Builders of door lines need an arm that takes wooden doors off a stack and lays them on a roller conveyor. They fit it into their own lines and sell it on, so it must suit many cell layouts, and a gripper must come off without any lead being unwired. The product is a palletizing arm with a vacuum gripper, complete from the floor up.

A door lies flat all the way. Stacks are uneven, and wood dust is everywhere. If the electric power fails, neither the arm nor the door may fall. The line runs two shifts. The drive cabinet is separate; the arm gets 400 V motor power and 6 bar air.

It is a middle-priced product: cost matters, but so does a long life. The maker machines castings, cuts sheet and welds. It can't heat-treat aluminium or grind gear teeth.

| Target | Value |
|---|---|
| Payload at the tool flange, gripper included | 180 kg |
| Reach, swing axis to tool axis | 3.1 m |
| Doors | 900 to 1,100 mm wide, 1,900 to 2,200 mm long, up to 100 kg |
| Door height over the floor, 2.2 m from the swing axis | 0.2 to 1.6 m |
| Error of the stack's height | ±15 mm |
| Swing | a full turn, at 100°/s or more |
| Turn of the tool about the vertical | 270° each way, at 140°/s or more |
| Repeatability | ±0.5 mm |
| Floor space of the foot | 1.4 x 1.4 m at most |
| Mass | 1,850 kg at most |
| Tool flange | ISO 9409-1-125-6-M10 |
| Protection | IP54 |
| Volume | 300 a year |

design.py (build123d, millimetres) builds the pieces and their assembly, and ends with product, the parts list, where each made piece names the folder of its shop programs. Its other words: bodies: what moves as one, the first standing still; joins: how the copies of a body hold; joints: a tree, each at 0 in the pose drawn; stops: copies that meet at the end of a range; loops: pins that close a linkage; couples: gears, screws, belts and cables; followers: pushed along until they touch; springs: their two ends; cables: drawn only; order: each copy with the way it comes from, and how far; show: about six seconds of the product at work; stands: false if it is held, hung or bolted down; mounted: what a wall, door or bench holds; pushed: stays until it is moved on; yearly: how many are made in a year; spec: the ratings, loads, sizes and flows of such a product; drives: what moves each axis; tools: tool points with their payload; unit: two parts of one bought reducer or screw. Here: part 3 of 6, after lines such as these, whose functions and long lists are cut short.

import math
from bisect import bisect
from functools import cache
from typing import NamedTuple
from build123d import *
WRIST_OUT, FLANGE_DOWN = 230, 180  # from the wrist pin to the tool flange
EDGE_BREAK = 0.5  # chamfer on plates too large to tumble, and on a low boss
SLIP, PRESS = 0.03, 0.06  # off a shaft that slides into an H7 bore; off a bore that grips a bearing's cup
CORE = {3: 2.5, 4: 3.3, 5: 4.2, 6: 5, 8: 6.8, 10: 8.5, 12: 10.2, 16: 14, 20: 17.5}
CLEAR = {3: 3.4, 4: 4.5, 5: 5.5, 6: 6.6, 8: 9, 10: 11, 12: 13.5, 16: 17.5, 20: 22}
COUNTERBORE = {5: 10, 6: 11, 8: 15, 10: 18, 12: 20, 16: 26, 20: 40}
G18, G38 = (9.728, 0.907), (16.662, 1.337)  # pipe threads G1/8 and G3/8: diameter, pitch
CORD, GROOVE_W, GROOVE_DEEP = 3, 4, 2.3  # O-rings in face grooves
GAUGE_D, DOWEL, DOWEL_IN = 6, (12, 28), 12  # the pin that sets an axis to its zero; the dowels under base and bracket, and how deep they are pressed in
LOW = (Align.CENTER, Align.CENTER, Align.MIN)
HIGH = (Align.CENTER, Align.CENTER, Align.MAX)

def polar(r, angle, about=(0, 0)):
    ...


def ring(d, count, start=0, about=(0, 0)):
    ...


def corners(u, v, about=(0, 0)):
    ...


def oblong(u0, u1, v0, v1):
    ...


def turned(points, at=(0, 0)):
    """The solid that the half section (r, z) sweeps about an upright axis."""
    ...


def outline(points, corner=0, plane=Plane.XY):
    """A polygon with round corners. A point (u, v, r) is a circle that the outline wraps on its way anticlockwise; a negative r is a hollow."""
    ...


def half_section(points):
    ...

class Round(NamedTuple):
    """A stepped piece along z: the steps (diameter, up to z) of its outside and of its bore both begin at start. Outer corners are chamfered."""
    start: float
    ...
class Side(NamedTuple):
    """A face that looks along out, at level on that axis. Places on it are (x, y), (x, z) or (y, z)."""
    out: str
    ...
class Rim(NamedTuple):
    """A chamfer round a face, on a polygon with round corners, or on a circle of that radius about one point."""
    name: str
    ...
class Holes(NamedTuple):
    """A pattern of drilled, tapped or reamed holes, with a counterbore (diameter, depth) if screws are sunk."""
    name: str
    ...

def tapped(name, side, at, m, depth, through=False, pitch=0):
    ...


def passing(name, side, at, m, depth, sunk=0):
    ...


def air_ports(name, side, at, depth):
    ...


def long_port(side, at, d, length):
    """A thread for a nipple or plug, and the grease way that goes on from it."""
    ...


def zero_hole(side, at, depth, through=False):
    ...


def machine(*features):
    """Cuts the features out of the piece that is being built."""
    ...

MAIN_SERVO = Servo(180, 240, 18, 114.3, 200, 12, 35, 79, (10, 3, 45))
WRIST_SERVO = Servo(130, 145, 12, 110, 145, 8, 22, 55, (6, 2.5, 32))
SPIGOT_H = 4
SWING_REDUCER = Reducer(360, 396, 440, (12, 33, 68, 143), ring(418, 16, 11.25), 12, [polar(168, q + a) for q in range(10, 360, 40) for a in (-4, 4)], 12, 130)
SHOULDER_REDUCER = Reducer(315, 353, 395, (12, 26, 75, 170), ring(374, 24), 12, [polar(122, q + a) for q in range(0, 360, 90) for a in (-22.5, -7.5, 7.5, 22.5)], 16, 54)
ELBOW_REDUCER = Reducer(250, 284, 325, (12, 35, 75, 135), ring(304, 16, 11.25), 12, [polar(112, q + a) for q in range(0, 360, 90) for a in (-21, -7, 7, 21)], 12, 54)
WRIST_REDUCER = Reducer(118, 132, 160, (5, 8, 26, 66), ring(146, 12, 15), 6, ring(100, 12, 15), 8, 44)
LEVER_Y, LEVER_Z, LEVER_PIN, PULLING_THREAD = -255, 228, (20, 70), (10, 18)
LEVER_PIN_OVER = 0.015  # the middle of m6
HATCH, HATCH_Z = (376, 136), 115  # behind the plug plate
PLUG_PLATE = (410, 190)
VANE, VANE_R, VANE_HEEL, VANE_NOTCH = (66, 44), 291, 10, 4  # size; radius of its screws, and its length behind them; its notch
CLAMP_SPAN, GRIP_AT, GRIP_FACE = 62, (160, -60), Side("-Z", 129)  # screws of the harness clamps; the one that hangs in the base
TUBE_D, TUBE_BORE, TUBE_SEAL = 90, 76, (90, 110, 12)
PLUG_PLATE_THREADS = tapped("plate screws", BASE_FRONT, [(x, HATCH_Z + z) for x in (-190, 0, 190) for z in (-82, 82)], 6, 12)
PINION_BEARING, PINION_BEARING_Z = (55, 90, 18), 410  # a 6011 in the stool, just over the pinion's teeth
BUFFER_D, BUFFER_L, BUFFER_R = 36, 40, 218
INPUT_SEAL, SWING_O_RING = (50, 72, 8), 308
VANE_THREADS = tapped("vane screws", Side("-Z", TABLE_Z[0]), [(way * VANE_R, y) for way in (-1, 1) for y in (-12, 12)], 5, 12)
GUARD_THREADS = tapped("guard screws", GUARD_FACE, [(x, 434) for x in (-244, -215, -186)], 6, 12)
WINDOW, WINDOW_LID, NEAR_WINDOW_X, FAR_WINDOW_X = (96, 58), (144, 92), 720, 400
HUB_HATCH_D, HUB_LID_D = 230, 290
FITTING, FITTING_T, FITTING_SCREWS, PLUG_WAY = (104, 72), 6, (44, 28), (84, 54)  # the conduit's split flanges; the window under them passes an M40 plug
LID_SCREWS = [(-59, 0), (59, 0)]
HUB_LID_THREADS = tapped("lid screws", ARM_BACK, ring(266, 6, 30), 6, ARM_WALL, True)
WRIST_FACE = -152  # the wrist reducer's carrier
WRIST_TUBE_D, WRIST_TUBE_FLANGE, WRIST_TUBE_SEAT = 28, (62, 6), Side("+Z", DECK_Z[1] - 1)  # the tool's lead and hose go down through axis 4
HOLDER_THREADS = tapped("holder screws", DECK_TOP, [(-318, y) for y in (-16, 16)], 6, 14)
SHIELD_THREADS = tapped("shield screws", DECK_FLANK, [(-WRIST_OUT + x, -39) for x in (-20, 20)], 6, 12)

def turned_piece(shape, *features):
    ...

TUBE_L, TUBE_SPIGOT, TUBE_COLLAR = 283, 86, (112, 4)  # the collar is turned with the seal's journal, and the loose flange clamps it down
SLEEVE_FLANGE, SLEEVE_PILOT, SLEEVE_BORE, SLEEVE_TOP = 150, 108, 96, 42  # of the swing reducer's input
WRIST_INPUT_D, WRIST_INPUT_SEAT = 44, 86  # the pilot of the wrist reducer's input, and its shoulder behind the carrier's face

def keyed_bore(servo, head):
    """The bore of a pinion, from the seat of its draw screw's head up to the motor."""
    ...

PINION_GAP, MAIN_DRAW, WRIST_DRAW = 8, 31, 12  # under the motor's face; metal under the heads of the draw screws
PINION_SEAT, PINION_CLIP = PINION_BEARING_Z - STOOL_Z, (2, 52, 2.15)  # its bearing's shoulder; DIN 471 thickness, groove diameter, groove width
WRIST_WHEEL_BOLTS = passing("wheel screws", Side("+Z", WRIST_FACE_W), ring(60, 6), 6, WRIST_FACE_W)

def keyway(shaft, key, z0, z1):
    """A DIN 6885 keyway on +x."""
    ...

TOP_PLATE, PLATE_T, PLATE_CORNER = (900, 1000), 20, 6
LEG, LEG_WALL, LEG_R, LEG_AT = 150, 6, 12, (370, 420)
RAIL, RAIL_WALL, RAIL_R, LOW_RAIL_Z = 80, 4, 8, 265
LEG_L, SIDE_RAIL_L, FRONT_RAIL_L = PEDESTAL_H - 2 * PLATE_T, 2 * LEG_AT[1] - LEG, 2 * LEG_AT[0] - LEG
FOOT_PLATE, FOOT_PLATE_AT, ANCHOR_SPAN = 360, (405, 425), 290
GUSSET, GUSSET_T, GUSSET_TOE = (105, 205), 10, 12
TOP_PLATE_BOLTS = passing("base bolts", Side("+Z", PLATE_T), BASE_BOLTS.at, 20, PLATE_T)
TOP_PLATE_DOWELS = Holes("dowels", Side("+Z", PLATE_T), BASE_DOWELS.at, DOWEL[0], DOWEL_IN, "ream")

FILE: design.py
TOP_PLATE_RIMS = [Rim("plate's edge", side, corners(TOP_PLATE[0] / 2, TOP_PLATE[1] / 2), PLATE_CORNER, width=EDGE_BREAK) for side in (Side("-Z", 0), Side("+Z", PLATE_T))]
ANCHOR_HOLES = passing("anchor holes", Side("+Z", PLATE_T), corners(ANCHOR_SPAN / 2, ANCHOR_SPAN / 2), 20, PLATE_T)
FOOT_PLATE_RIM = TOP_PLATE_RIMS[1]._replace(points=corners(FOOT_PLATE / 2, FOOT_PLATE / 2))


def square_tube(size, wall, corner, length):
    with BuildPart() as tube:
        with BuildSketch():
            RectangleRounded(size, size, corner)
            RectangleRounded(size - 2 * wall, size - 2 * wall, corner - wall, mode=Mode.SUBTRACT)
        extrude(amount=length / 2, both=True)
    return tube.part


@cache
def make_leg():
    return square_tube(LEG, LEG_WALL, LEG_R, LEG_L)


@cache
def make_side_rail():
    return square_tube(RAIL, RAIL_WALL, RAIL_R, SIDE_RAIL_L)


@cache
def make_front_rail():
    return square_tube(RAIL, RAIL_WALL, RAIL_R, FRONT_RAIL_L)


def make_top_plate():
    with BuildPart() as plate:
        with BuildSketch():
            RectangleRounded(*TOP_PLATE, PLATE_CORNER)
        extrude(amount=PLATE_T)
        machine(TOP_PLATE_BOLTS, TOP_PLATE_DOWELS, *TOP_PLATE_RIMS)
    return plate.part


@cache
def make_foot_plate():
    with BuildPart() as plate:
        with BuildSketch():
            RectangleRounded(FOOT_PLATE, FOOT_PLATE, PLATE_CORNER)
        extrude(amount=PLATE_T)
        machine(ANCHOR_HOLES, FOOT_PLATE_RIM)
    return plate.part


@cache
def make_gusset():
    out, up = GUSSET
    with BuildPart() as gusset:
        with BuildSketch():
            Polygon((0, GUSSET_TOE), (GUSSET_TOE, 0), (out, 0), (out, GUSSET_TOE), (GUSSET_TOE / 2, up), (0, up), align=None)  # the heel clears the leg's weld
        extrude(amount=GUSSET_T)
    return gusset.part


# ================================================================ plug plate, battery and covers: sheet; each origin lies on the face that bears
PLATE_SHEET, LID_SHEET = 3, 2
BATTERY_AT, BATTERY_LID, BATTERY_HATCH, BATTERY_LID_SPAN = (-63, 43), (180, 62), (136, 44), 162
BATTERY, BATTERY_SPAN = (64, 36, 20), 76
SOCKET_AT, SOCKET_FLANGE, SOCKET_CUT, SOCKET_SPAN = (148, 0), (82, 124), (72, 86), (65, 110)  # heavy-duty connector, size 32 B
INSERT, INSERT_PITCH = (34, 80), 35  # its two inserts of size 16 B
EARTH_AT, AIR_AT = (-85, -60), (75, -53)
BOARD, BOARD_T, BOARD_AT, BOARD_SPAN, STANDOFF = (100, 56), 1.6, (-63, -14), (90, 46), (4.2, 10)
BOARD_IN, BOARD_OUTS = (-36, 0), [(36, y) for y in (-15, -5, 5, 15)]  # its connectors
CLINCH = {5: (6.4, 8.7, 2), 6: (8.7, 11, 4)}  # shank, body, height
BATTERY_LID_SCREWS = [(BATTERY_AT[0] + way * BATTERY_LID_SPAN / 2, BATTERY_AT[1]) for way in (-1, 1)]
SOCKET_SCREWS = corners(SOCKET_SPAN[0] / 2, SOCKET_SPAN[1] / 2, SOCKET_AT)
BOARD_SCREWS = corners(BOARD_SPAN[0] / 2, BOARD_SPAN[1] / 2, BOARD_AT)
PLUG_PLATE_CORNER, PLUG_PLATE_SCREWS = 8, [(x, z - HATCH_Z) for x, z in PLUG_PLATE_THREADS.at]
PLUG_PLATE_RIM = Rim("plate's edge", Side("+Z", PLATE_SHEET), corners(PLUG_PLATE[0] / 2, PLUG_PLATE[1] / 2), PLUG_PLATE_CORNER, width=EDGE_BREAK)
GUARD, GUARD_AT = (90, 120), (-215, 480)
SHIELD_D, SHIELD_UP = 90, 16
HOLDER, HOLDER_TOE, HOLDER_R, HOLDER_SOCKET = (48, 76, 52), 12, 3, 48  # foot, height, width; foot past the screws; inside radius; height of the socket
GLAND_HOLE, HOLDER_SLIT = 16.5, 8  # for M16 x 1.5; the socket's lead is laid in through the slit
POST_TOE, POST_FACE, POST_W, POST_CORNER = 18, Side("-X", 22), 80, 8  # the conduit's post on the lower arm's head: foot past the screws, inside of the upright, width
POST_CLAMP_AT, POST_JIB = (135, 220), (18, 42)  # the clamp on its jib, outside the sweep of the forearm's tail; the jib past the clamp, and its half height
POST_TOP, POST_TIP, POST_UNDER = POST_CLAMP_AT[1] + POST_JIB[1], POST_CLAMP_AT[0] + POST_JIB[0], POST_CLAMP_AT[1] - POST_JIB[1]
POST_UPRIGHT = [(POST_W / 2, POST_UNDER), (POST_TIP, POST_UNDER), (POST_TIP, POST_TOP), (10, POST_TOP), (-POST_W / 2, 60)]  # its back slants away from the link's fork


def make_plug_plate():
    with BuildPart() as plate:
        with BuildSketch():
            RectangleRounded(*PLUG_PLATE, PLUG_PLATE_CORNER)
            for size, at in ((BATTERY_HATCH, BATTERY_AT), (SOCKET_CUT, SOCKET_AT)):
                with Locations(at):
                    RectangleRounded(*size, 4, mode=Mode.SUBTRACT)
            for d, places in ((CLEAR[6], PLUG_PLATE_SCREWS), (CLINCH[5][0], BATTERY_LID_SCREWS + SOCKET_SCREWS),
                              (CLINCH[6][0], [EARTH_AT]), (GLAND_HOLE, [AIR_AT]), (STANDOFF[0], BOARD_SCREWS)):
                with Locations(*places):
                    Circle(d / 2, mode=Mode.SUBTRACT)
        extrude(amount=PLATE_SHEET)
        machine(PLUG_PLATE_RIM)
    return plate.part


def make_battery_lid():
    with BuildPart() as lid:
        with BuildSketch():
            RectangleRounded(*BATTERY_LID, 5)
            for span, m in ((BATTERY_LID_SPAN, 5), (BATTERY_SPAN, 3)):
                with GridLocations(span, 0, 2, 1):
                    Circle(CLEAR[m] / 2, mode=Mode.SUBTRACT)
        extrude(amount=LID_SHEET)
    return lid.part


def make_battery_board():
    """It shares the battery among the four encoders."""
    with BuildPart() as board:
        with BuildSketch():
            RectangleRounded(*BOARD, 3)
            with GridLocations(*BOARD_SPAN, 2, 2):
                Circle(3.2 / 2, mode=Mode.SUBTRACT)
        extrude(amount=BOARD_T)
    return board.part


@cache
def make_window_lid():
    with BuildPart() as lid:
        with BuildSketch():
            SlotOverall(*WINDOW_LID)
            with Locations(*LID_SCREWS):
                Circle(CLEAR[5] / 2, mode=Mode.SUBTRACT)
        extrude(amount=LID_SHEET)
    return lid.part


def make_hub_lid():
    with BuildPart() as lid:
        with BuildSketch():
            Circle(HUB_LID_D / 2)
            SlotOverall(*PLUG_WAY, mode=Mode.SUBTRACT)
            with Locations(*corners(*FITTING_SCREWS)):
                Circle(CLINCH[5][0] / 2, mode=Mode.SUBTRACT)
            with Locations(*HUB_LID_THREADS.at):
                Circle(CLEAR[6] / 2, mode=Mode.SUBTRACT)
        extrude(amount=PLATE_SHEET)
    return lid.part


def make_cable_guard():
    with BuildPart() as guard:
        with BuildSketch() as flat:
            Rectangle(*GUARD)
            fillet(flat.vertices().group_by(Axis.Y)[-1], 24)
            fillet(flat.vertices().group_by(Axis.Y)[0], 4)
            with Locations(*[(x - GUARD_AT[0], z - GUARD_AT[1]) for x, z in GUARD_THREADS.at]):
                Circle(CLEAR[6] / 2, mode=Mode.SUBTRACT)
            with Locations(*corners(22, 16, (0, 22))):
                SlotOverall(12, 5, rotation=90, mode=Mode.SUBTRACT)  # for the ties of the motor's leads
        extrude(amount=PLATE_SHEET)
    return guard.part


@cache
def make_zero_vane():
    """Origin between its screws; at the zero of axis 1, a gauge pin drops through the rear vane's notch into the base."""
    length, width = VANE
    with BuildPart() as vane:
        with BuildSketch():
            with Locations((length / 2 - VANE_HEEL, 0)):
                RectangleRounded(length, width, 4)
            with Locations((length - VANE_HEEL, 0)):
                Rectangle(VANE_NOTCH, VANE_NOTCH, rotation=45, mode=Mode.SUBTRACT)
            with Locations(*[(0, y) for _, y in VANE_THREADS.at[:2]]):
                Circle(CLEAR[5] / 2, mode=Mode.SUBTRACT)
        extrude(amount=PLATE_SHEET)
    return vane.part


def make_motor_shield():
    """Origin between its screws; the tool's lead and hose are tied to its tab, clear of the wrist's motor."""
    with BuildPart() as shield:
        with BuildSketch():
            with Locations((0, SHIELD_UP)):
                Circle(SHIELD_D / 2)
            with Locations((0, SHIELD_UP + SHIELD_D / 2 + 4)):
                RectangleRounded(40, 32, 5)
                SlotOverall(24, 5, mode=Mode.SUBTRACT)
            with Locations(*[(x + WRIST_OUT, 0) for x, _ in SHIELD_THREADS.at]):
                Circle(CLEAR[6] / 2, mode=Mode.SUBTRACT)
        extrude(amount=PLATE_SHEET)
    return shield.part

def make_plug_holder():
    """Origin between its screws; its upright stands toward -x."""
    foot, high, wide = HOLDER
    heel = HOLDER_TOE - foot
    with BuildPart() as holder:
        with BuildSketch(Plane.XZ) as side:
            Polygon((HOLDER_TOE, 0), (HOLDER_TOE, PLATE_SHEET), (heel + PLATE_SHEET, PLATE_SHEET), (heel + PLATE_SHEET, high), (heel, high), (heel, 0), align=None)
            fillet(side.vertices().sort_by_distance((heel + PLATE_SHEET, PLATE_SHEET, 0))[0], HOLDER_R)
            fillet(side.vertices().sort_by_distance((heel, 0, 0))[0], HOLDER_R + PLATE_SHEET)
        extrude(amount=wide / 2, both=True)
        with Locations(*[(0, y) for _, y in HOLDER_THREADS.at]):
            Hole(CLEAR[6] / 2)
        with Locations(Side("-X", heel).place((0, HOLDER_SOCKET))):
            Hole(GLAND_HOLE / 2)
        with Locations((heel, 0, HOLDER_SOCKET)):
            Box(4 * PLATE_SHEET, HOLDER_SLIT, high, align=LOW, mode=Mode.SUBTRACT)
    return holder.part


def make_conduit_post():
    """Origin between its screws; its upright stands toward +x, and the jib reaches toward +y."""
    inside, heel = POST_FACE.level, POST_FACE.level + PLATE_SHEET
    with BuildPart() as post:
        with BuildSketch(Plane.XZ) as side:
            Polygon((-POST_TOE, 0), (heel, 0), (heel, POST_TOP), (inside, POST_TOP), (inside, PLATE_SHEET), (-POST_TOE, PLATE_SHEET), align=None)
            fillet(side.vertices().sort_by_distance((inside, PLATE_SHEET, 0))[0], HOLDER_R)
            fillet(side.vertices().sort_by_distance((heel, 0, 0))[0], HOLDER_R + PLATE_SHEET)
        extrude(amount=POST_TIP, both=True)
        extrude(outline([(-POST_W / 2, -POST_CORNER), (POST_W / 2, -POST_CORNER), *POST_UPRIGHT], POST_CORNER, Plane.YZ), heel, both=True, mode=Mode.INTERSECT)
        fillet(post.edges().filter_by(Axis.Z).group_by(Axis.X)[0], POST_CORNER)
        with GridLocations(0, CLAMP_SPAN, 1, 2):
            Hole(CLEAR[6] / 2, PLATE_SHEET)
        with Locations(POST_FACE.place(POST_CLAMP_AT)), GridLocations(0, CLAMP_SPAN, 1, 2):
            Hole(CLINCH[6][0] / 2)
    return post.part


# ================================================================ tool flange and column; origin on the flange's face, z up
FLANGE_D, FLANGE_PILOT, FLANGE_CIRCLE, FLANGE_DOWEL = 160, 80, 125, 10  # ISO 9409-1-125-6-M10
FLANGE_T = FLANGE_DOWN + WRIST_FACE
TOOL_DOWEL, TOOL_DOWEL_IN = (FLANGE_DOWEL, 20), 10  # a diamond pin: the pilot centres the column, and the pin only clocks it
FLANGE_SEAL, FLANGE_SEAL_Z, FLANGE_O_RING = (WRIST_TUBE_D, 40, 7), 18, 58  # they close the wrist's grease room
TOOL_FLANGE = Round(0, [(FLANGE_D, FLANGE_T - 2), (130, FLANGE_T + 4)],
                    [(FLANGE_PILOT, 8), (34, FLANGE_SEAL_Z), (FLANGE_SEAL[1], FLANGE_T - GROOVE_DEEP), (FLANGE_O_RING + 2 * CORD, FLANGE_T), (WRIST_REDUCER.carrier, FLANGE_T + 4)], 0.6)
FLANGE_BOLTS = passing("carrier screws", Side("-Z", 0), WRIST_REDUCER.carrier_screws, 8, FLANGE_T, sunk=9)
FLANGE_THREADS = tapped("tool screws", Side("-Z", 0), ring(FLANGE_CIRCLE, 6, 30), 10, 17)
FLANGE_PIN = Holes("tool dowel", Side("-Z", 0), [(FLANGE_CIRCLE / 2, 0)], FLANGE_DOWEL, 12, "ream")
FLANGE_WELL = Holes("grease well", Side("+Z", FLANGE_T - GROOVE_DEEP), [(-24.5, 0)], 5, 13)  # the lowest place of the wrist's grease room
FLANGE_DRAIN = [holes._replace(through=False) for holes in long_port(Side("-X", -FLANGE_D / 2), (0, 16), 4.5, FLANGE_D / 2 + FLANGE_WELL.at[0][0])]
FLANGE_SIDE_HOLES = [*FLANGE_DRAIN, FLANGE_WELL, zero_hole(Side("+Y", FLANGE_D / 2), (0, 14), 6)]
COLUMN_L, COLUMN_D, COLUMN_WALL, COLUMN_FLANGE_T, COLUMN_FOOT_D = 340, 88.9, 5, 16, 144
COLUMN_TUBE_L = COLUMN_L - 2 * COLUMN_FLANGE_T
COLUMN_HEAD = Round(-COLUMN_FLANGE_T, [(FLANGE_D, 0), (FLANGE_PILOT - SLIP, 6)], [(60, 6)])
COLUMN_BOLTS = passing("tool screws", Side("-Z", -COLUMN_FLANGE_T), FLANGE_THREADS.at, 10, COLUMN_FLANGE_T)
COLUMN_PIN = Holes("tool dowel", Side("-Z", -COLUMN_FLANGE_T), FLANGE_PIN.at, FLANGE_DOWEL, COLUMN_FLANGE_T, "ream", True)
FOOT_SCREWS, FOOT_DOWELS, FOOT_DOWEL, FOOT_BORE = ring(120, 6), ring(58, 2, 90), (6, 20), 40  # the screws go in from under the mount plate
FOOT_DOWEL_IN, FOOT_PIN_PLAY = FOOT_DOWEL[1] / 2, 0.07  # one of the two is a diamond pin, whose head is so much under size
FOOT_NOTCH = 24  # a driver passes the foot on its way to each screw of the head
FIN, FIN_T, FIN_Z = (90, 110), 8, -134  # the plate on the column that carries box and valve
BOX, BOX_AT = (84, 110, 56), (-3, 0)
BOX_SCREWS = [(BOX_AT[0] + 22, y) for y in (-38, 38)]
VALVE_AT, VALVE, VALVE_SCREWS = (-26, 14), (60, 27, 18), [(-8, -10), (8, -10)]
VALVE_THREADS = tapped("valve screws", Side("-Z", 0), [(VALVE_AT[0] - v, VALVE_AT[1] - u) for u, v in VALVE_SCREWS], 3, FIN_T, True)


def make_tool_flange():
    return turned_piece(TOOL_FLANGE, FLANGE_BOLTS, FLANGE_THREADS, FLANGE_PIN, *FLANGE_SIDE_HOLES)


def make_column_head():
    return turned_piece(COLUMN_HEAD, COLUMN_BOLTS, COLUMN_PIN)


def make_column_tube():
    with BuildPart() as tube:
        with BuildSketch():
            Circle(COLUMN_D / 2)
            Circle(COLUMN_D / 2 - COLUMN_WALL, mode=Mode.SUBTRACT)
        extrude(amount=COLUMN_TUBE_L / 2, both=True)
    return tube.part


def make_column_foot():
    with BuildPart() as foot:
        with BuildSketch():
            Circle(COLUMN_FOOT_D / 2)
            Circle(FOOT_BORE / 2, mode=Mode.SUBTRACT)
            with PolarLocations((FLANGE_CIRCLE + FOOT_NOTCH) / 2, len(FLANGE_THREADS.at), 30):
                SlotOverall(2 * FOOT_NOTCH, FOOT_NOTCH, mode=Mode.SUBTRACT)
        extrude(amount=COLUMN_FLANGE_T)
        machine(FOOT_THREADS, FOOT_PINS)
    return foot.part


def make_column_fin():
    with BuildPart() as fin:
        with BuildSketch() as flat:
            Rectangle(*FIN)
            fillet(flat.vertices().group_by(Axis.X)[0], 6)
            with Locations(*BOX_SCREWS):
                Circle(CLEAR[6] / 2, mode=Mode.SUBTRACT)
        extrude(amount=FIN_T)
        machine(VALVE_THREADS)
    return fin.part


# ================================================================ gripper frame: aluminium profile 60 x 60, slot 8
PROFILE, PROFILE_WALL, PROFILE_CORE = 60, 2.5, 18
SLOT, SLOT_LIP, SLOT_ROOM, SLOT_DEEP = 8, 4.5, 16, 12.2  # for slot nuts of size 8
FRAME_W, FRAME_L, BEAMS_Y, STEM_Y = 640, 1540, (-560, -100, 100, 560), 690
RAIL_X, BEAM_L = (FRAME_W - PROFILE) / 2, FRAME_W - 2 * PROFILE
MOUNT, MOUNT_T, MOUNT_SCREWS = (240, 260), 15, corners(95, BEAMS_Y[2])
FRAME_TOP = -COLUMN_L - MOUNT_T
FRAME_Z = FRAME_TOP - PROFILE / 2
ANGLE, ANGLE_T, ANGLE_L, ANGLE_HOLE = 80, 6, 56, 44
BUSH_D, BUSH_FLANGE, STEM_D = 25, (40, 6), 20
CONNECTOR = (32, 15.6, 3)  # the steel plate in a rail's slot, which spreads a beam screw's pull over the lips
FOOT_THREADS = tapped("foot screws", Side("-Z", 0), FOOT_SCREWS, 10, COLUMN_FLANGE_T, True)
FOOT_BOLTS = passing("foot screws", Side("-Z", 0), FOOT_SCREWS, 10, MOUNT_T)
FOOT_PINS, MOUNT_PINS = (Holes("foot dowels", side, FOOT_DOWELS, FOOT_DOWEL[0], FOOT_DOWEL_IN + spare, "ream") for side, spare in ((Side("-Z", 0), 1), (Side("+Z", MOUNT_T), 0)))
MOUNT_BOLTS = passing("frame screws", Side("+Z", MOUNT_T), MOUNT_SCREWS, 8, MOUNT_T)
RAIL_SEATS = Holes("bush seats", Side("+Z", PROFILE / 2), [(0, -STEM_Y), (0, 0), (0, STEM_Y)], BUSH_D, PROFILE, "ream", True)
RAIL_BOLTS = passing("beam screws", Side("+X", PROFILE / 2), [(y, 0) for y in BEAMS_Y], 8, PROFILE, sunk=PROFILE - SLOT_LIP - CONNECTOR[2])
BEAM_THREADS = [tapped("end screws", Side(way + "Y", int(way + "1") * BEAM_L / 2), [(0, 0)], 8, 28) for way in "+-"]
ANGLE_BOLTS = [passing("angle screws", Side("+" + axis, ANGLE_T), [(ANGLE_HOLE, 0)], 8, ANGLE_T) for axis in "XY"]


def quarters(points):
    """The points, and their copies a quarter, a half and three quarters of a turn on."""
    return [[(x * c - y * s, x * s + y * c) for x, y in points] for c, s in ((1, 0), (0, 1), (-1, 0), (0, -1))]


def profile_outlines():
    """The outside with its four slots, and the four chambers."""
    h, w = PROFILE / 2, PROFILE_WALL
    slot = [(h - 1.5, -h), (h, 1.5 - h), (h, -SLOT / 2), (h - SLOT_LIP, -SLOT / 2), (h - SLOT_LIP, -SLOT_ROOM / 2), (h - SLOT_DEEP, -SLOT_ROOM / 2)]
    side = slot[1:] + [(x, -y) for x, y in slot[:0:-1]]
    room = [(PROFILE_CORE / 2, 1.5), (h - SLOT_DEEP - w, 1.5), (h - SLOT_DEEP - w, SLOT_ROOM / 2 + w), (h - w, SLOT_ROOM / 2 + w), (h - w, h - w - 1)]
    chamber = [(PROFILE_CORE / 2, 4), *room, *[(y, x) for x, y in reversed(room)], (4, PROFILE_CORE / 2)]
    return [point for part in quarters(side) for point in part], quarters(chamber)


def profile_section():
    outside, chambers = profile_outlines()
    with BuildSketch() as section:
        Polygon(*outside, align=None)
        for chamber in chambers:
            Polygon(*chamber, align=None, mode=Mode.SUBTRACT)
        Circle(CORE[8] / 2, mode=Mode.SUBTRACT)
    return Plane.XZ * section.sketch


@cache
def make_frame_rail():
    with BuildPart() as rail:
        extrude(profile_section(), FRAME_L / 2, both=True)
        machine(RAIL_SEATS, RAIL_BOLTS)
    return rail.part


@cache
def make_cross_beam():
    with BuildPart() as beam:
        extrude(profile_section(), BEAM_L / 2, both=True)
        machine(*BEAM_THREADS)
    return beam.part


@cache
def make_corner_angle():
    with BuildPart() as angle:
        with BuildSketch():
            Polygon((0, 0), (ANGLE, 0), (ANGLE, ANGLE_T), (ANGLE_T, ANGLE_T), (ANGLE_T, ANGLE), (0, ANGLE), align=None)
        extrude(amount=ANGLE_L / 2, both=True)
        machine(*ANGLE_BOLTS)
    return angle.part


def make_mount_plate():
    with BuildPart() as plate:
        with BuildSketch():
            RectangleRounded(*MOUNT, 10)
            Circle(FOOT_BORE / 2, mode=Mode.SUBTRACT)
        extrude(amount=MOUNT_T)
        machine(FOOT_BOLTS, MOUNT_PINS, MOUNT_BOLTS)
    return plate.part


# ================================================================ sprung stems; origin on top of the rail
STROKE, STEM_DROP, STEM_TOP, STEM_BORE, STEM_THREAD = 40, 230, 42, 8, (16, 1.5)
SPRING_D, SPRING_WIRE, SPRING_COILS, SPRING_FREE = 32, 3, 22, 200
SPRING_L = STEM_DROP - PROFILE - BUSH_FLANGE[1]
CUP_D, CUP_H, CUP_THREAD_L = 210, 50, 12
GUIDE_BUSH = Round(-PROFILE - BUSH_FLANGE[1], [(BUSH_FLANGE[0], -PROFILE), (BUSH_D + 0.05, 0)], [(STEM_D, 0)], 0.5)
STEM = Round(-STEM_DROP - CUP_THREAD_L, [(G38[0], -STEM_DROP - 2.5), (14.5, -STEM_DROP), (24, GUIDE_BUSH.start - STROKE), (STEM_D - 0.06, 0), (13.8, 2.5), (STEM_THREAD[0], STEM_TOP)], [(STEM_BORE, STEM_TOP)], 0.5)
STEM_PORT = air_ports("hose port", Side("+Z", STEM_TOP), [(0, 0)], 9)


@cache
def make_guide_bush():
    return turned_piece(GUIDE_BUSH)


@cache
def make_stem():
    return turned_piece(STEM, STEM_PORT)


@cache
def make_stem_spring():
    with BuildPart() as spring:
        Cylinder(SPRING_D / 2, SPRING_L, align=LOW)
        Cylinder(SPRING_D / 2 - SPRING_WIRE, SPRING_L, align=LOW, mode=Mode.SUBTRACT)
    return spring.part


# ================================================================ vacuum manifold and sensor bracket; origin on the beam's slot
MANIFOLD, GALLERY_Y, MANIFOLD_X, EJECTOR_X = (168, 40, 25), 14, -146, 170
MANIFOLD_Y = (-12, MANIFOLD[1] - 12)
MANIFOLD_BOLTS = passing("manifold screws", Side("+Z", MANIFOLD[2]), [(-72, 0), (72, 0)], 8, MANIFOLD[2])
MANIFOLD_ENDS = [air_ports("end ports", Side(way + "X", int(way + "1") * MANIFOLD[0] / 2), [(GALLERY_Y, MANIFOLD[2] / 2)], 9) for way in "+-"]
GALLERY = Holes("gallery", MANIFOLD_ENDS[0].side, MANIFOLD_ENDS[0].at, MANIFOLD_ENDS[0].core, MANIFOLD[0], through=True)
MANIFOLD_PORTS = air_ports("cup ports", Side("+Y", MANIFOLD_Y[1]), [(x, MANIFOLD[2] / 2) for x in (-60, -36, -12, 12, 36, 60)], 9)
SENSOR_OUT, SENSOR_D = 50, 12


def make_manifold():
    with BuildPart() as manifold:
        with Locations((0, sum(MANIFOLD_Y) / 2)):
            Box(*MANIFOLD, align=LOW)
        machine(GALLERY, MANIFOLD_BOLTS)
        machine(*MANIFOLD_ENDS, MANIFOLD_PORTS)
    return manifold.part


def make_sensor_bracket():
    with BuildPart() as bracket:
        with BuildSketch():
            SlotCenterPoint((0, SENSOR_OUT / 2), (0, 0), 30)
            Circle(CLEAR[8] / 2, mode=Mode.SUBTRACT)
            with Locations((0, SENSOR_OUT)):
                Circle(SENSOR_D / 2 + 0.25, mode=Mode.SUBTRACT)
        extrude(amount=PLATE_SHEET)
    return bracket.part


# ================================================================ bought: screws, nuts and pins
HEADS = {"ISO4762": {3: 5.5, 5: 8.5, 6: 10, 8: 13, 10: 16, 12: 18, 16: 24, 20: 30}, "ISO7380": {3: 5.7, 5: 9.5, 6: 10.5, 8: 14}}
HEX_KEY = {3: 2.5, 5: 4, 6: 5, 8: 6, 10: 8, 12: 10, 16: 14, 20: 17}
NUTS = {12: (18, 6), 16: (24, 8), 20: (30, 18)}  # across flats, height; the two smaller ones are thin


def hexagon(flats, z=0):
    return outline(ring(flats / math.cos(math.radians(30)), 6), plane=Plane.XY.offset(z))


def revolved(*points):
    with BuildPart() as piece:
        revolve(half_section(points), Axis.Z)
    return piece.part


@cache
def make_screw(standard, m, length):
    r, tip, button = HEADS[standard][m] / 2, min(0.6, 0.12 * m), standard == "ISO7380"
    high = 0.55 * m if button else m
    head = [(r, 0.15 * high), (0.9 * r, 0.4 * high), (0.68 * r, 0.76 * high), (0.42 * r, high)] if button else [(r, 0.9 * high), (r - 0.07 * m, high)]
    with BuildPart() as screw:
        revolve(half_section([(0, -length), (m / 2 - tip, -length), (m / 2, tip - length), (m / 2, 0), (r, 0), *head, (0, high)]), Axis.Z)
        extrude(hexagon(0.6 * m if button else HEX_KEY[m], high), -0.55 * high, mode=Mode.SUBTRACT)
    return screw.part


@cache
def make_nut(m):
    with BuildPart() as nut:
        extrude(hexagon(NUTS[m][0]), NUTS[m][1])
        Hole(m / 2)
    return nut.part


@cache
def make_washer(bore, outside, thickness):
    return revolved(*oblong(bore / 2, outside / 2, 0, thickness))


@cache
def make_dowel(d, length):
    return turned_piece(Round(0, [(d, length)], lead=d / 10))


def make_lever_pin():
    """ISO 8735; the thread is at z = 0."""
    (d, length), (m, deep) = LEVER_PIN, PULLING_THREAD
    return turned_piece(Round(0, [(d + LEVER_PIN_OVER, length)], [(m, deep), (0, length)], d / 10))


@cache
def make_diamond_pin(size=DOWEL, shank=DOWEL_IN, play=0.01):
    """Its free end touches the hole only at +y and -y, so it takes up an error of its distance from the round dowel or pilot."""
    d, length = size
    with BuildPart() as pin:
        revolve(Round(0, [(d + 0.025, shank), (d - play, length)], lead=d / 10).section(), Axis.Z)
        with BuildSketch(Plane.XY.offset(shank)):
            Circle(d)
            Polygon((0.4 * d, 0), (0, 0.75 * d), (-0.4 * d, 0), (0, -0.75 * d), align=None, mode=Mode.SUBTRACT)
        extrude(amount=length, mode=Mode.SUBTRACT)
    return pin.part


@cache
def make_eye_bolt():
    """DIN 580 M16."""
    with BuildPart() as bolt:
        revolve(half_section([(0, -27), (6.8, -27), (8, -25.8), (8, 0), (17.5, 0), (17.5, 5.4), (4, 12), (0, 12)]), Axis.Z)
        with Locations((0, 0, 30.5)):
            Torus(24.5, 7, rotation=(90, 0, 0))
    return bolt.part


@cache
def make_connector_plate():
    with BuildPart() as plate:
        with BuildSketch():
            RectangleRounded(*CONNECTOR[:2], 2)
            Circle(4.2, mode=Mode.SUBTRACT)
        extrude(amount=-CONNECTOR[2])
    return plate.part


@cache
def make_clinch_nut(m):
    shank, body, high = CLINCH[m]
    return revolved((m / 2, -0.9), (shank / 2, -0.9), (shank / 2, 0), (body / 2, 0), (body / 2, high), (m / 2, high))


@cache
def make_standoff():
    return make_washer(3, *STANDOFF)


@cache
def make_slot_nut():
    with BuildPart() as nut:
        with BuildSketch(Plane.YZ.offset(-8)):
            Polygon((-6.75, 0), (-6.75, -4), (-4.35, -6.4), (4.35, -6.4), (6.75, -4), (6.75, 0), (3.9, 0), (3.9, 1.2), (-3.9, 1.2), (-3.9, 0), align=None)
        extrude(amount=22)
        Hole(4)
    return nut.part


@cache
def make_anchor():
    with BuildPart() as anchor:
        revolve(half_section([(0, -PLATE_T), (10, -PLATE_T), (10, 0), (18.5, 0), (18.5, 3), (10, 3), (10, 38), (8, 40), (0, 40)]), Axis.Z)
        extrude(hexagon(30, 3), 18)
    return anchor.part


# ================================================================ bought: bearings, seals and buffers
def raceway(pivot, z):
    return (pivot.bore + pivot.outside) / 4 + pivot.roller / 2 + (z - pivot.cup_w / 2) * 0.25


@cache
def make_bearing_cup(pivot):
    return revolved((raceway(pivot, 0), 0), (pivot.outside / 2 - 1, 0), (pivot.outside / 2, 1), (pivot.outside / 2, pivot.cup_w), (raceway(pivot, pivot.cup_w), pivot.cup_w))


@cache
def make_bearing_cone(pivot):
    r, z0, z1 = pivot.bore / 2, pivot.width - pivot.cone_w, pivot.width
    return revolved((r, z0), (r + 4, z0), (r + 4, z0 + 2), (raceway(pivot, z0 + 2) - 0.04, z0 + 2), (raceway(pivot, z1 - 4) - 0.04, z1 - 4), (r + 8, z1 - 3), (r + 8, z1), (r + 1, z1), (r, z1 - 1))


@cache
def make_circlip(pivot):
    thickness, groove, _ = pivot.clip
    with BuildPart() as clip:
        with BuildSketch():
            Circle(groove / 2)
            with Locations((0, -1)):
                Circle(groove / 2 - 5.4, mode=Mode.SUBTRACT)
            Rectangle(10, groove, align=(Align.CENTER, Align.MAX), mode=Mode.SUBTRACT)
        extrude(amount=thickness)
    return clip.part


def make_pinion_bearing(outer):
    bore, outside, width = PINION_BEARING
    race = [(79, 5), (84, width - 5), (79, width)]
    if outer:
        return turned_piece(Round(0, [(outside, width)], [(d + RUN, z + play) for (d, z), play in zip(race, (-0.02, 0.02, 0))], 0.6))
    return turned_piece(Round(0, [(66, 1), *race[:2], (79, width - 1), (66, width)], [(bore, width)], 0.6))


def make_pinion_circlip():
    thickness, groove, _ = PINION_CLIP
    with BuildPart() as clip:
        with BuildSketch():
            with Locations((0, 1)):
                Circle(groove / 2 + 4.4)
            Circle(groove / 2, mode=Mode.SUBTRACT)
            Rectangle(6, groove, align=(Align.CENTER, Align.MAX), mode=Mode.SUBTRACT)
        extrude(amount=thickness)
    return clip.part


@cache
def make_shaft_seal(shaft, outside, width):
    """The air side lies on z = 0."""
    r, h = shaft / 2, (outside - shaft) / 2
    case = [(0.93, 0), (1, 0.1), (1, 0.9), (0.93, 1), (0.76, 1), (0.72, 0.95), (0.72, 0.28)]
    lip = [(0.3, 0.28), (0.25, 0.42), (0.4, 0.6), (0.36, 0.88), (0.23, 0.95), (0, 0.72), (0.205, 0.28), (0.22, 0)]
    return revolved(*[(r + a * h, b * width) for a, b in case], *[(r + a * width, b * width) for a, b in lip])


@cache
def make_o_ring(bore, cord=CORD):
    with BuildPart() as o_ring:
        Torus((bore + cord) / 2, cord / 2)
    return o_ring.part


BUFFER = Round(0, [(BUFFER_D, BUFFER_L)], [(12.5, 27), (COUNTERBORE[12], BUFFER_L)])


@cache
def make_buffer():
    return turned_piece(BUFFER)


@cache
def make_grease_nipple():
    with BuildPart() as nipple:
        revolve(half_section([(1, -5.5), (4, -5.5), (4, 3), (2.4, 4), (2.4, 6), (3.25, 8), (2, 10.5), (1, 10.5)]), Axis.Z)
        extrude(hexagon(9), 3)
    return nipple.part


@cache
def make_drain_plug():
    with BuildPart() as plug:
        Cylinder(4, 8, align=HIGH)
        extrude(hexagon(4), -4, mode=Mode.SUBTRACT)
    return plug.part


# ================================================================ bought: cycloidal reducers
RUN, CASE_PILOT = 0.2, 20  # play between a unit's parts; the case's length in its seat
SWING_SLEEVE = Round(-135, [(SWING_REDUCER.bore - RUN, -80), (SWING_REDUCER.bore + 10, -60), (SWING_REDUCER.bore - RUN, SLEEVE_TOP - 15), (SLEEVE_FLANGE, SLEEVE_TOP), (SLEEVE_PILOT - SLIP, SLEEVE_TOP + 10)],
                     [(SLEEVE_BORE, SLEEVE_TOP + 10)], 0.5)
INPUT_GEAR = Round(-130, [(32, -85), (INPUT_SEAL[0], -PINION_GAP)], keyed_bore(MAIN_SERVO, MAIN_DRAW))
WRIST_INPUT = Round(-WRIST_INPUT_SEAT - 8, [(WRIST_INPUT_D - SLIP, -WRIST_INPUT_SEAT), (76, 14 - WRIST_INPUT_SEAT), (WRIST_REDUCER.bore - RUN, -50), (WRIST_REDUCER.bore + 8, -36),
                                            (WRIST_REDUCER.bore - RUN, -8)], [(WRIST_TUBE_D + 4, -8)], 0.5)
WRIST_INPUT_THREADS = tapped("wheel screws", Side("-Z", -WRIST_INPUT_SEAT), WRIST_WHEEL_BOLTS.at, 6, 10)
SLEEVE_THREADS = tapped("wheel screws", Side("+Z", SLEEVE_TOP), [polar(64, a) for a in range(0, 360, 60)], 8, 16)
INPUT_WAYS = {  # the way of the input through each unit, from its back to its face: in the case, and in the carrier
    SWING_REDUCER.carrier: ([(SWING_REDUCER.bore, -80.1), (SWING_REDUCER.bore + 10 + RUN, 0)], [(SWING_REDUCER.bore + 10 + RUN, -59.9), (SWING_REDUCER.bore, 0)]),
    **{unit.carrier: ([(unit.bore, -90), (INPUT_GEAR.outside[0][0] + RUN, 0)], [(INPUT_GEAR.outside[0][0] + RUN, -36), (unit.bore, 0)]) for unit in (SHOULDER_REDUCER, ELBOW_REDUCER)},
    WRIST_REDUCER.carrier: ([(WRIST_REDUCER.bore, -50.1), (WRIST_REDUCER.bore + 8 + RUN, -35.9), (WRIST_REDUCER.bore, 0)], [(WRIST_REDUCER.bore, 0)])}
RACE = 8


def case_bolts(unit):
    return passing("case screws", Side("+Z", -unit.depths[1]), unit.case_screws, unit.case_m, unit.depths[2] - unit.depths[1])


def carrier_threads(unit):
    return tapped("carrier screws", Side("+Z", 0), unit.carrier_screws, unit.carrier_m, 2 * unit.carrier_m + 2)


def carrier_end(unit):
    return -min(round(0.48 * unit.depths[3]), 65)


def reducer_case(unit):
    nose, front, rear, back = unit.depths
    (*steps, (last, _)), split = INPUT_WAYS[unit.carrier][0], carrier_end(unit)
    outside = [(unit.case - 24, -rear - CASE_PILOT), (unit.case - SLIP, -rear), (unit.flange, -front), (unit.case, -nose)]
    bore = [*steps, (last, split - RUN / 2), (unit.carrier + RACE + RUN, split + RACE + RUN / 2), (unit.carrier + RUN, -nose)]
    return turned_piece(Round(-back, outside, bore, 0.8), case_bolts(unit))


def reducer_carrier(unit):
    split = carrier_end(unit)
    return turned_piece(Round(split, [(unit.carrier + RACE, split + RACE), (unit.carrier - SLIP, 0)], INPUT_WAYS[unit.carrier][1], 0.8), carrier_threads(unit))


def key_on(shaft, key, z):
    """A round-ended DIN 6885 key on +x, from z up."""
    width, high, length = key
    with BuildPart() as part:
        with BuildSketch(Plane.YZ.offset(shaft / 2 - 3)):
            with Locations((0, z + length / 2)):
                SlotOverall(length, width - SLIP, rotation=90)
        extrude(amount=high + 3)
    return part.part


def make_swing_case():
    return reducer_case(SWING_REDUCER)


def make_swing_carrier():
    return reducer_carrier(SWING_REDUCER)


def make_swing_sleeve():
    return turned_piece(SWING_SLEEVE, SLEEVE_THREADS)


def make_shoulder_case():
    return reducer_case(SHOULDER_REDUCER)


def make_shoulder_carrier():
    return reducer_carrier(SHOULDER_REDUCER)


def make_elbow_case():
    return reducer_case(ELBOW_REDUCER)


def make_elbow_carrier():
    return reducer_carrier(ELBOW_REDUCER)


@cache
def make_input_gear():
    """Origin on its motor's face."""
    with BuildPart() as pinion:
        revolve(INPUT_GEAR.section(), Axis.Z)
        add(keyway(MAIN_SERVO.shaft, MAIN_SERVO.key, -MAIN_SERVO.shaft_l, 0), mode=Mode.SUBTRACT)
    return pinion.part


def make_wrist_case():
    return reducer_case(WRIST_REDUCER)


def make_wrist_carrier():
    return reducer_carrier(WRIST_REDUCER)


def make_wrist_input():
    return turned_piece(WRIST_INPUT, WRIST_INPUT_THREADS)


# ================================================================ bought: servo motors; origin on the flange's face, the shaft points to -z, the sockets to +x
class Inside(NamedTuple):
    """Diameter, from z, to z of what a motor holds."""
    stator: tuple
    rotor: tuple
    brake: tuple
    encoder: tuple
    bearings: list
    cap: tuple


def inside(servo):
    size, length = servo.square, servo.length
    return Inside((round(0.82 * size), servo.flange + 6, round(0.55 * length)), (round(0.5 * size), servo.flange + 9, round(0.55 * length) - 3),
                  (round(0.74 * size), round(0.57 * length), round(0.72 * length)), (round(0.33 * size), round(0.8 * length), round(0.93 * length)),
                  [(2 * servo.shaft + 10, 0, servo.flange), (2 * servo.shaft + 10, round(0.73 * length), round(0.79 * length))], (round(0.62 * size), round(0.8 * length), length))


def sockets(servo):
    """Power and brake, then encoder: thread, and the middle of the face on which the plug's nut ends."""
    return [(23 if servo == WRIST_SERVO else 40, Vector(servo.square / 2 + 3, 0, round(0.64 * servo.length))), (23, Vector(inside(servo).cap[0] / 2 + 5, 0, round(0.9 * servo.length) + 2))]


def shaft_thread(servo):
    return tapped("draw screw", Side("-Z", -servo.shaft_l), [(0, 0)], servo.screw, 2 * servo.screw + 4)


SOCKET_L = 12


def sunk_heads(points, z):
    """The screws of a bought unit's cover, in the piece that is being built."""
    recess = turned([(0, 1), (5, 1), (5, -3), (3.5, -3), (3.5, -0.5), (1.6, -0.5), (1.6, -2.5), (0, -2.5)])
    add([Pos(*at, z) * recess for at in points], mode=Mode.SUBTRACT)


@cache
def make_motor_housing(servo):
    room, size = inside(servo), servo.square
    relief = servo.circle / 2 / math.sqrt(2) - 1.1 * servo.screw
    with BuildPart() as housing:
        with BuildSketch():
            RectangleRounded(size, size, servo.screw)
            with Locations(*ring(servo.circle, 4, 45)):
                Circle(CLEAR[servo.screw] / 2, mode=Mode.SUBTRACT)
        extrude(amount=servo.flange)
        with BuildSketch(Plane.XY.offset(servo.flange)) as frame:
            Rectangle(size - 4, size - 4)
            with Locations(*corners(relief + 30, relief + 30)):
                RectangleRounded(60, 60, 1.1 * servo.screw, mode=Mode.SUBTRACT)
        extrude(amount=room.cap[1] - servo.flange)
        with BuildSketch(*[Plane.XY.offset(z) for z in (room.stator[1] + 8, room.stator[2] - 8)]):  # the seams between the stator's frame and its end shields
            add(frame.sketch_local)
            offset(amount=-1, kind=Kind.INTERSECTION, mode=Mode.SUBTRACT)
        extrude(amount=1.5, mode=Mode.SUBTRACT)
        with BuildSketch(Plane.XY.offset(room.cap[1])):
            RectangleRounded(room.cap[0], room.cap[0], room.cap[0] / 5)
        extrude(amount=servo.length - room.cap[1])
        fillet(housing.faces().sort_by(Axis.Z)[-1].edges(), 5)
        sunk_heads(corners(0.36 * room.cap[0], 0.36 * room.cap[0]), servo.length)
        revolve(Round(-SPIGOT_H, [(servo.spigot - SLIP, 1)], lead=0.8).section(), Axis.Z)
        for thread, at in sockets(servo):
            with Locations(Plane(at, z_dir=(1, 0, 0))):
                Cylinder(thread / 2, SOCKET_L, align=LOW)
                Cylinder(thread / 2 + 2, 8, align=HIGH)
        (front, _, z0), (_, z1, z2) = room.bearings
        steps = [(servo.shaft + 5 + RUN, 0), (front, z0), (room.stator[0], room.stator[2]), (room.brake[0], z1), (front, z2), (servo.shaft + 8, room.encoder[1]), (room.encoder[0] + 20, servo.length - 4)]
        revolve(Round(-SPIGOT_H, steps, lead=0).section(), Axis.Z, mode=Mode.SUBTRACT)
    return housing.part


@cache
def make_motor_rotor(servo):
    room, journal = inside(servo), servo.shaft + 5 - SLIP
    steps = [(servo.shaft - SLIP, -SPIGOT_H), (journal, servo.flange), (journal + 8, room.rotor[1]), (room.rotor[0], room.rotor[2]), (journal, room.bearings[1][2]), (12, room.encoder[2] - 4)]
    with BuildPart() as rotor:
        revolve(Round(-servo.shaft_l, steps, lead=0.5).section(), Axis.Z)
        add(key_on(servo.shaft, servo.key, 3 - servo.shaft_l))
        machine(shaft_thread(servo))
    return rotor.part


@cache
def make_motor_stator(servo):
    d, z0, z1 = inside(servo).stator
    return revolved(*oblong(inside(servo).rotor[0] / 2 + 0.8, d / 2, z0, z1))


@cache
def make_motor_brake(servo):
    d, z0, z1 = inside(servo).brake
    return revolved(*oblong((servo.shaft + 5 + RUN) / 2, d / 2, z0, z1))


@cache
def make_motor_encoder(servo):
    d, z0, z1 = inside(servo).encoder
    return revolved((6.1, z0), (d / 2, z0), (d / 2, z1), (0, z1), (0, z1 - 3), (6.1, z1 - 3))


@cache
def make_motor_bearing(servo, k):
    d, z0, z1 = inside(servo).bearings[k]
    return revolved(*oblong((servo.shaft + 5) / 2, d / 2, z0, z1))


def plug_outlet(thread):
    return Vector(1.3 * thread, 0, SOCKET_L + 4 + thread / 2)


@cache
def make_angled_plug(thread):
    """Its nut ends on z = 0; the lead leaves toward +x."""
    out = plug_outlet(thread)
    with BuildPart() as plug:
        with Locations((0, 0, out.Z)):
            Box(thread, thread, thread)
        fillet(plug.edges(), thread / 5)
        revolve(Round(0, [(thread + 5, SOCKET_L + 2), (0.56 * thread, out.Z)]).section(), Axis.Z)
        Cylinder(thread / 2, SOCKET_L, align=LOW, mode=Mode.SUBTRACT)
        with Locations(Plane((0, 0, out.Z), z_dir=(1, 0, 0))):
            add(turned_piece(Round(0, [(0.56 * thread, 0.6 * thread), (0.86 * thread, out.X)])))
    return plug.part


# ================================================================ bought: connectors, battery and clamps
def make_panel_socket():
    """The tool's signal socket: an M23 thread in front, an M16 neck through the panel."""
    return turned_piece(Round(-14, [(16, 0), (27, 5), (23, 5 + SOCKET_L)], lead=0.5))


def make_heavy_socket():
    with BuildPart() as socket:
        with BuildSketch():
            RectangleRounded(*SOCKET_FLANGE, 6)
            with GridLocations(*SOCKET_SPAN, 2, 2):
                Circle(CLEAR[5] / 2, mode=Mode.SUBTRACT)
        extrude(amount=5)
        with BuildSketch(Plane.XY.offset(5)):
            RectangleRounded(80, 96, 6)
            RectangleRounded(74, 88, 3, mode=Mode.SUBTRACT)
        extrude(amount=24)
        with GridLocations(INSERT_PITCH, 0, 2, 1):
            Box(*INSERT, 44)
        with Locations((0, 52, 22), (0, -52, 22)):
            Box(44, 8, 12)  # the locking levers
    return socket.part


def make_air_inlet():
    with BuildPart() as union:
        revolve(Round(-24, [(16, 0), (15, 16)], lead=0.5).section(), Axis.Z)
        extrude(hexagon(19), 5)
        Hole(HOSE_D / 2 + 0.1)
    return union.part


def make_battery():
    with BuildPart() as battery:
        with BuildSketch():
            RectangleRounded(BATTERY_SPAN + 12, BATTERY[1], 4)
            with GridLocations(BATTERY_SPAN, 0, 2, 1):
                Circle(1.5, mode=Mode.SUBTRACT)
        extrude(amount=6)
        Box(*BATTERY, align=LOW)
    return battery.part


LUG_T = 2


def make_earth_lug():
    """Its barrel lies toward +x."""
    with BuildPart() as lug:
        with BuildSketch():
            SlotCenterPoint((3, 0), (0, 0), 14)
            Circle(3.2, mode=Mode.SUBTRACT)
        extrude(amount=LUG_T)
        with Locations(Plane((9, 0, 3.5), z_dir=(1, 0, 0))):
            Cylinder(3.3, 12, align=LOW)
    return lug.part


BUNDLE_D, MAIN_CONDUIT_D, CONDUIT_D = 26, 34.5, 28  # the arm's five leads and its hose together; conduits NW 29 and NW 23
CLAMP_UP, CLAMP_FOOT, GROMMET_TIGHT = 26, 8, 0.4
HARNESS = [(BUNDLE_D, -4, 20), (14, 24, 6), (8, 22, -14), (14, -22, -12), (8, -2, -26)]  # in the cable tube: diameter and place of the bundle and the leads of motors 1 and 2
GRIP_Z = (30, 53, 84, 70, 95)  # their heights in the base
TOOL_LINES = [(8, -3, 3.5), (7, 4, -4)]  # the same of the hose and the lead that go down through axis 4
CONDUIT_IN, CONDUIT_BEND = 14, 48  # where the conduit ends in a flange; radius of the elbow
DISTRIBUTOR = (-62, 72, 23, 66)  # from x, to x, half width, height; its lid parts it through every gland but those of the hose and the inlet
TOOL_PLUG = Round(0, [(15, 24), (10, 36)], [(12, 8), (0, 36)], 0.5)  # M12, on the gripper's terminal box; it passes the column and the wrist tube
BRANCHES = [(MAIN_CONDUIT_D, Side("+Z", DISTRIBUTOR[3]).place((-25, 0))), (CONDUIT_D, Side("+X", DISTRIBUTOR[1]).place((0, CLAMP_UP))), (8, Side("+X", DISTRIBUTOR[1]).place((0, 55))),
            *[(d, Side("-Y", -DISTRIBUTOR[2]).place((x, CLAMP_UP))) for d, x in ((14, 30), (8, 56))]]  # in, by a divisible gland in the lid; out along the forearm, the hose, and motor 3's two leads


def make_grommet(bore, length, lines):
    """It shuts a bore and grips the lines that twist beyond it; each is laid in through a slit."""
    with BuildPart() as grommet:
        revolve(Round(-length, [(bore + GROMMET_TIGHT, 0), (bore + 8, 4)]).section(), Axis.Z)
        for d, x, y in lines:
            with Locations((x, y)):
                Hole(d / 2)
            with Locations(Pos(x, y) * Rot(0, 0, math.degrees(math.atan2(y, x)))):
                Box(bore, 0.2, 4 * length, align=(Align.MIN, Align.CENTER, Align.CENTER), mode=Mode.SUBTRACT)
    return grommet.part


def make_edge_bush():
    return turned_piece(Round(-12, [(TUBE_BORE + 0.08, 0), (TUBE_SPIGOT, 5)], [(TUBE_BORE - 6, 5)], 1.2))


def make_harness_grip(keep):
    """One of its two halves; the leads run along y, one over the other."""
    with BuildPart() as grip:
        with BuildSketch(Plane.XZ):
            Rectangle(CLAMP_SPAN + 16, CLAMP_FOOT, align=(Align.CENTER, Align.MIN))
            Rectangle(40, GRIP_FACE.level - 10, align=(Align.CENTER, Align.MIN))
            for (d, _, _), z in zip(HARNESS, GRIP_Z):
                with Locations((0, GRIP_FACE.level - z)):
                    Circle(d / 2, mode=Mode.SUBTRACT)
        extrude(amount=15, both=True)
        with GridLocations(CLAMP_SPAN, 0, 2, 1):
            Hole(CLEAR[6] / 2)
        split(bisect_by=Plane.YZ, keep=keep)
    return grip.part

def make_conduit_flange(bent, keep):
    """One of two shells that close round the conduit. That goes in from +z, or into the bent one from +x."""
    mouth = Round(0, [(46, CONDUIT_IN + 22)], [(30, CONDUIT_IN), (MAIN_CONDUIT_D + 1, CONDUIT_IN + 22)])
    with BuildPart() as flange:
        with BuildSketch():
            RectangleRounded(*FITTING, 8)
            Circle(15, mode=Mode.SUBTRACT)
            with Locations(*corners(*FITTING_SCREWS)):
                Circle(CLEAR[5] / 2, mode=Mode.SUBTRACT)
        extrude(amount=FITTING_T)
        if bent:
            with BuildSketch(Plane.XY.offset(FITTING_T)):
                Circle(19)
                Circle(15, mode=Mode.SUBTRACT)
            revolve(axis=Axis((CONDUIT_BEND, 0, FITTING_T), (0, 1, 0)), revolution_arc=90)
        with Locations(Side("+X", CONDUIT_BEND).place((0, FITTING_T + CONDUIT_BEND)) if bent else Pos()):
            add(turned_piece(mouth))
        split(bisect_by=Plane.XZ, keep=keep)
    return flange.part


def make_distributor(keep):
    """Its tray or its lid."""
    x0, x1, half, high = DISTRIBUTOR
    with BuildPart() as box:
        extrude(outline(oblong(x0, x1, -half, half), 3), high)
        Box(30, CLAMP_SPAN + 16, CLAMP_FOOT, align=LOW)
        extrude(outline(oblong(x0 + 3, x1 - 3, 3 - half, half - 3), 2, Plane.XY.offset(3)), high - 8, mode=Mode.SUBTRACT)
        for d, place in BRANCHES:
            with Locations(place):
                Cylinder(d / 2 + 5, 18, align=LOW)
                Cylinder(d / 2 + 0.5, 38, mode=Mode.SUBTRACT)
        with GridLocations(0, CLAMP_SPAN, 1, 2):
            Hole(CLEAR[6] / 2)
        sunk_heads(oblong(x0 + 8, x1 - 8, 8 - half, half - 8), high)
        split(bisect_by=Plane.XY.offset(CLAMP_UP), keep=keep)
    return box.part


def make_tool_plug():
    """Its nut ends on z = 0; the lead leaves toward +z."""
    return turned_piece(TOOL_PLUG)


@cache
def make_conduit_clamp(d):
    """The conduit runs along x, and snaps in from below."""
    with BuildPart() as clamp:
        with BuildSketch(Plane.YZ):
            Rectangle(CLAMP_SPAN + 16, CLAMP_FOOT, align=(Align.CENTER, Align.MIN))
            Rectangle(44, CLAMP_UP, align=(Align.CENTER, Align.MIN))
            with Locations((0, CLAMP_UP)):
                Circle(22)
                Circle(d / 2 + 0.5, mode=Mode.SUBTRACT)
            Rectangle(round(0.85 * d), CLAMP_UP, align=(Align.CENTER, Align.MIN), mode=Mode.SUBTRACT)
        extrude(amount=15, both=True)
        with GridLocations(0, CLAMP_SPAN, 1, 2):
            Hole(CLEAR[6] / 2)
    return clamp.part


GLAND_AT = (BOX_AT[0] + 8, -BOX[1] / 2 - 16, BOX[2] / 2)
SMALL_GLANDS = [Side("-X", -BOX[0] / 2).place((y, GLAND_AT[2])) for y in (-10, 30)]  # for the valve's leads
BOX_SOCKET = Side("-Y", -BOX[1] / 2 - 4).place((-26, GLAND_AT[2]))  # for the tool's plug


def make_terminal_box():
    """Origin on its back; the gripper's conduit leaves through the gland below."""
    with BuildPart() as box:
        with BuildSketch():
            RectangleRounded(*BOX[:2], 7)
        extrude(amount=BOX[2] - 10)
        with BuildSketch(Plane.XY.offset(12)):
            RectangleRounded(BOX[0] - 6, BOX[1] - 6, 4)
        extrude(amount=BOX[2], mode=Mode.SUBTRACT)
        with Locations(Side("-Y", -BOX[1] / 2).place((GLAND_AT[0] - BOX_AT[0], GLAND_AT[2]))):
            Cylinder(17, 16, align=LOW)
            Cylinder(12.5, 40, mode=Mode.SUBTRACT)
        with Locations(*[(x - BOX_AT[0], y) for x, y in BOX_SCREWS]):
            Cylinder(3, 10, align=LOW, mode=Mode.SUBTRACT)
        with Locations(*SMALL_GLANDS):
            Cylinder(7.5, 10, align=LOW)
            Cylinder(3.6, 24, mode=Mode.SUBTRACT)
        with Locations(BOX_SOCKET):
            Cylinder(8, 5, align=HIGH)
            Cylinder(TOOL_PLUG.bore[0][0] / 2, TOOL_PLUG.bore[0][1], align=LOW)
        with Locations((-20, 10, 12)):
            Box(20, 60, 22, align=LOW)  # terminal strip
    return box.part


def make_box_lid():
    with BuildPart() as lid:
        with BuildSketch():
            RectangleRounded(*BOX[:2], 7)
        extrude(amount=10)
        fillet(lid.faces().sort_by(Axis.Z)[-1].edges(), 3)
        with BuildSketch():
            RectangleRounded(BOX[0] - 6, BOX[1] - 6, 4)
        extrude(amount=6, mode=Mode.SUBTRACT)
        sunk_heads([(0, 0), *corners(BOX[0] / 2 - 10, BOX[1] / 2 - 10)], 10)
    return lid.part


# ================================================================ bought: pneumatics and the gripper's fittings
HOSE_D, ELBOW_OUT, FITTING_H = 8, Vector(23.5, 0, 15), 21
VALVE_OUTLETS = air_ports("outlets", Side("+Y", VALVE[1] / 2), [(x, VALVE[2] / 2) for x in (-9.5, 9.5)], 8)
VALVE_SUPPLY = air_ports("supply", Side("-Y", -VALVE[1] / 2), [(0, VALVE[2] / 2)], 8)
EJECTOR, EJECTOR_SPAN = (84, 36, 42), 108
EJECTOR_PORTS = air_ports("supply, blow-off and vacuum", Side("+Y", EJECTOR[1] / 2), [(x, 24) for x in (26, 0, -26)], 8)


@cache
def make_push_in_fitting():
    with BuildPart() as fitting:
        extrude(hexagon(14), 5)
        revolve(Round(-6, [(G18[0], 0), (13.8, 18.5), (12, FITTING_H)], lead=0.5).section(), Axis.Z)
        revolve(Round(-7, [(6, 2.5), (HOSE_D + 0.2, FITTING_H)], lead=0).section(), Axis.Z, mode=Mode.SUBTRACT)
    return fitting.part
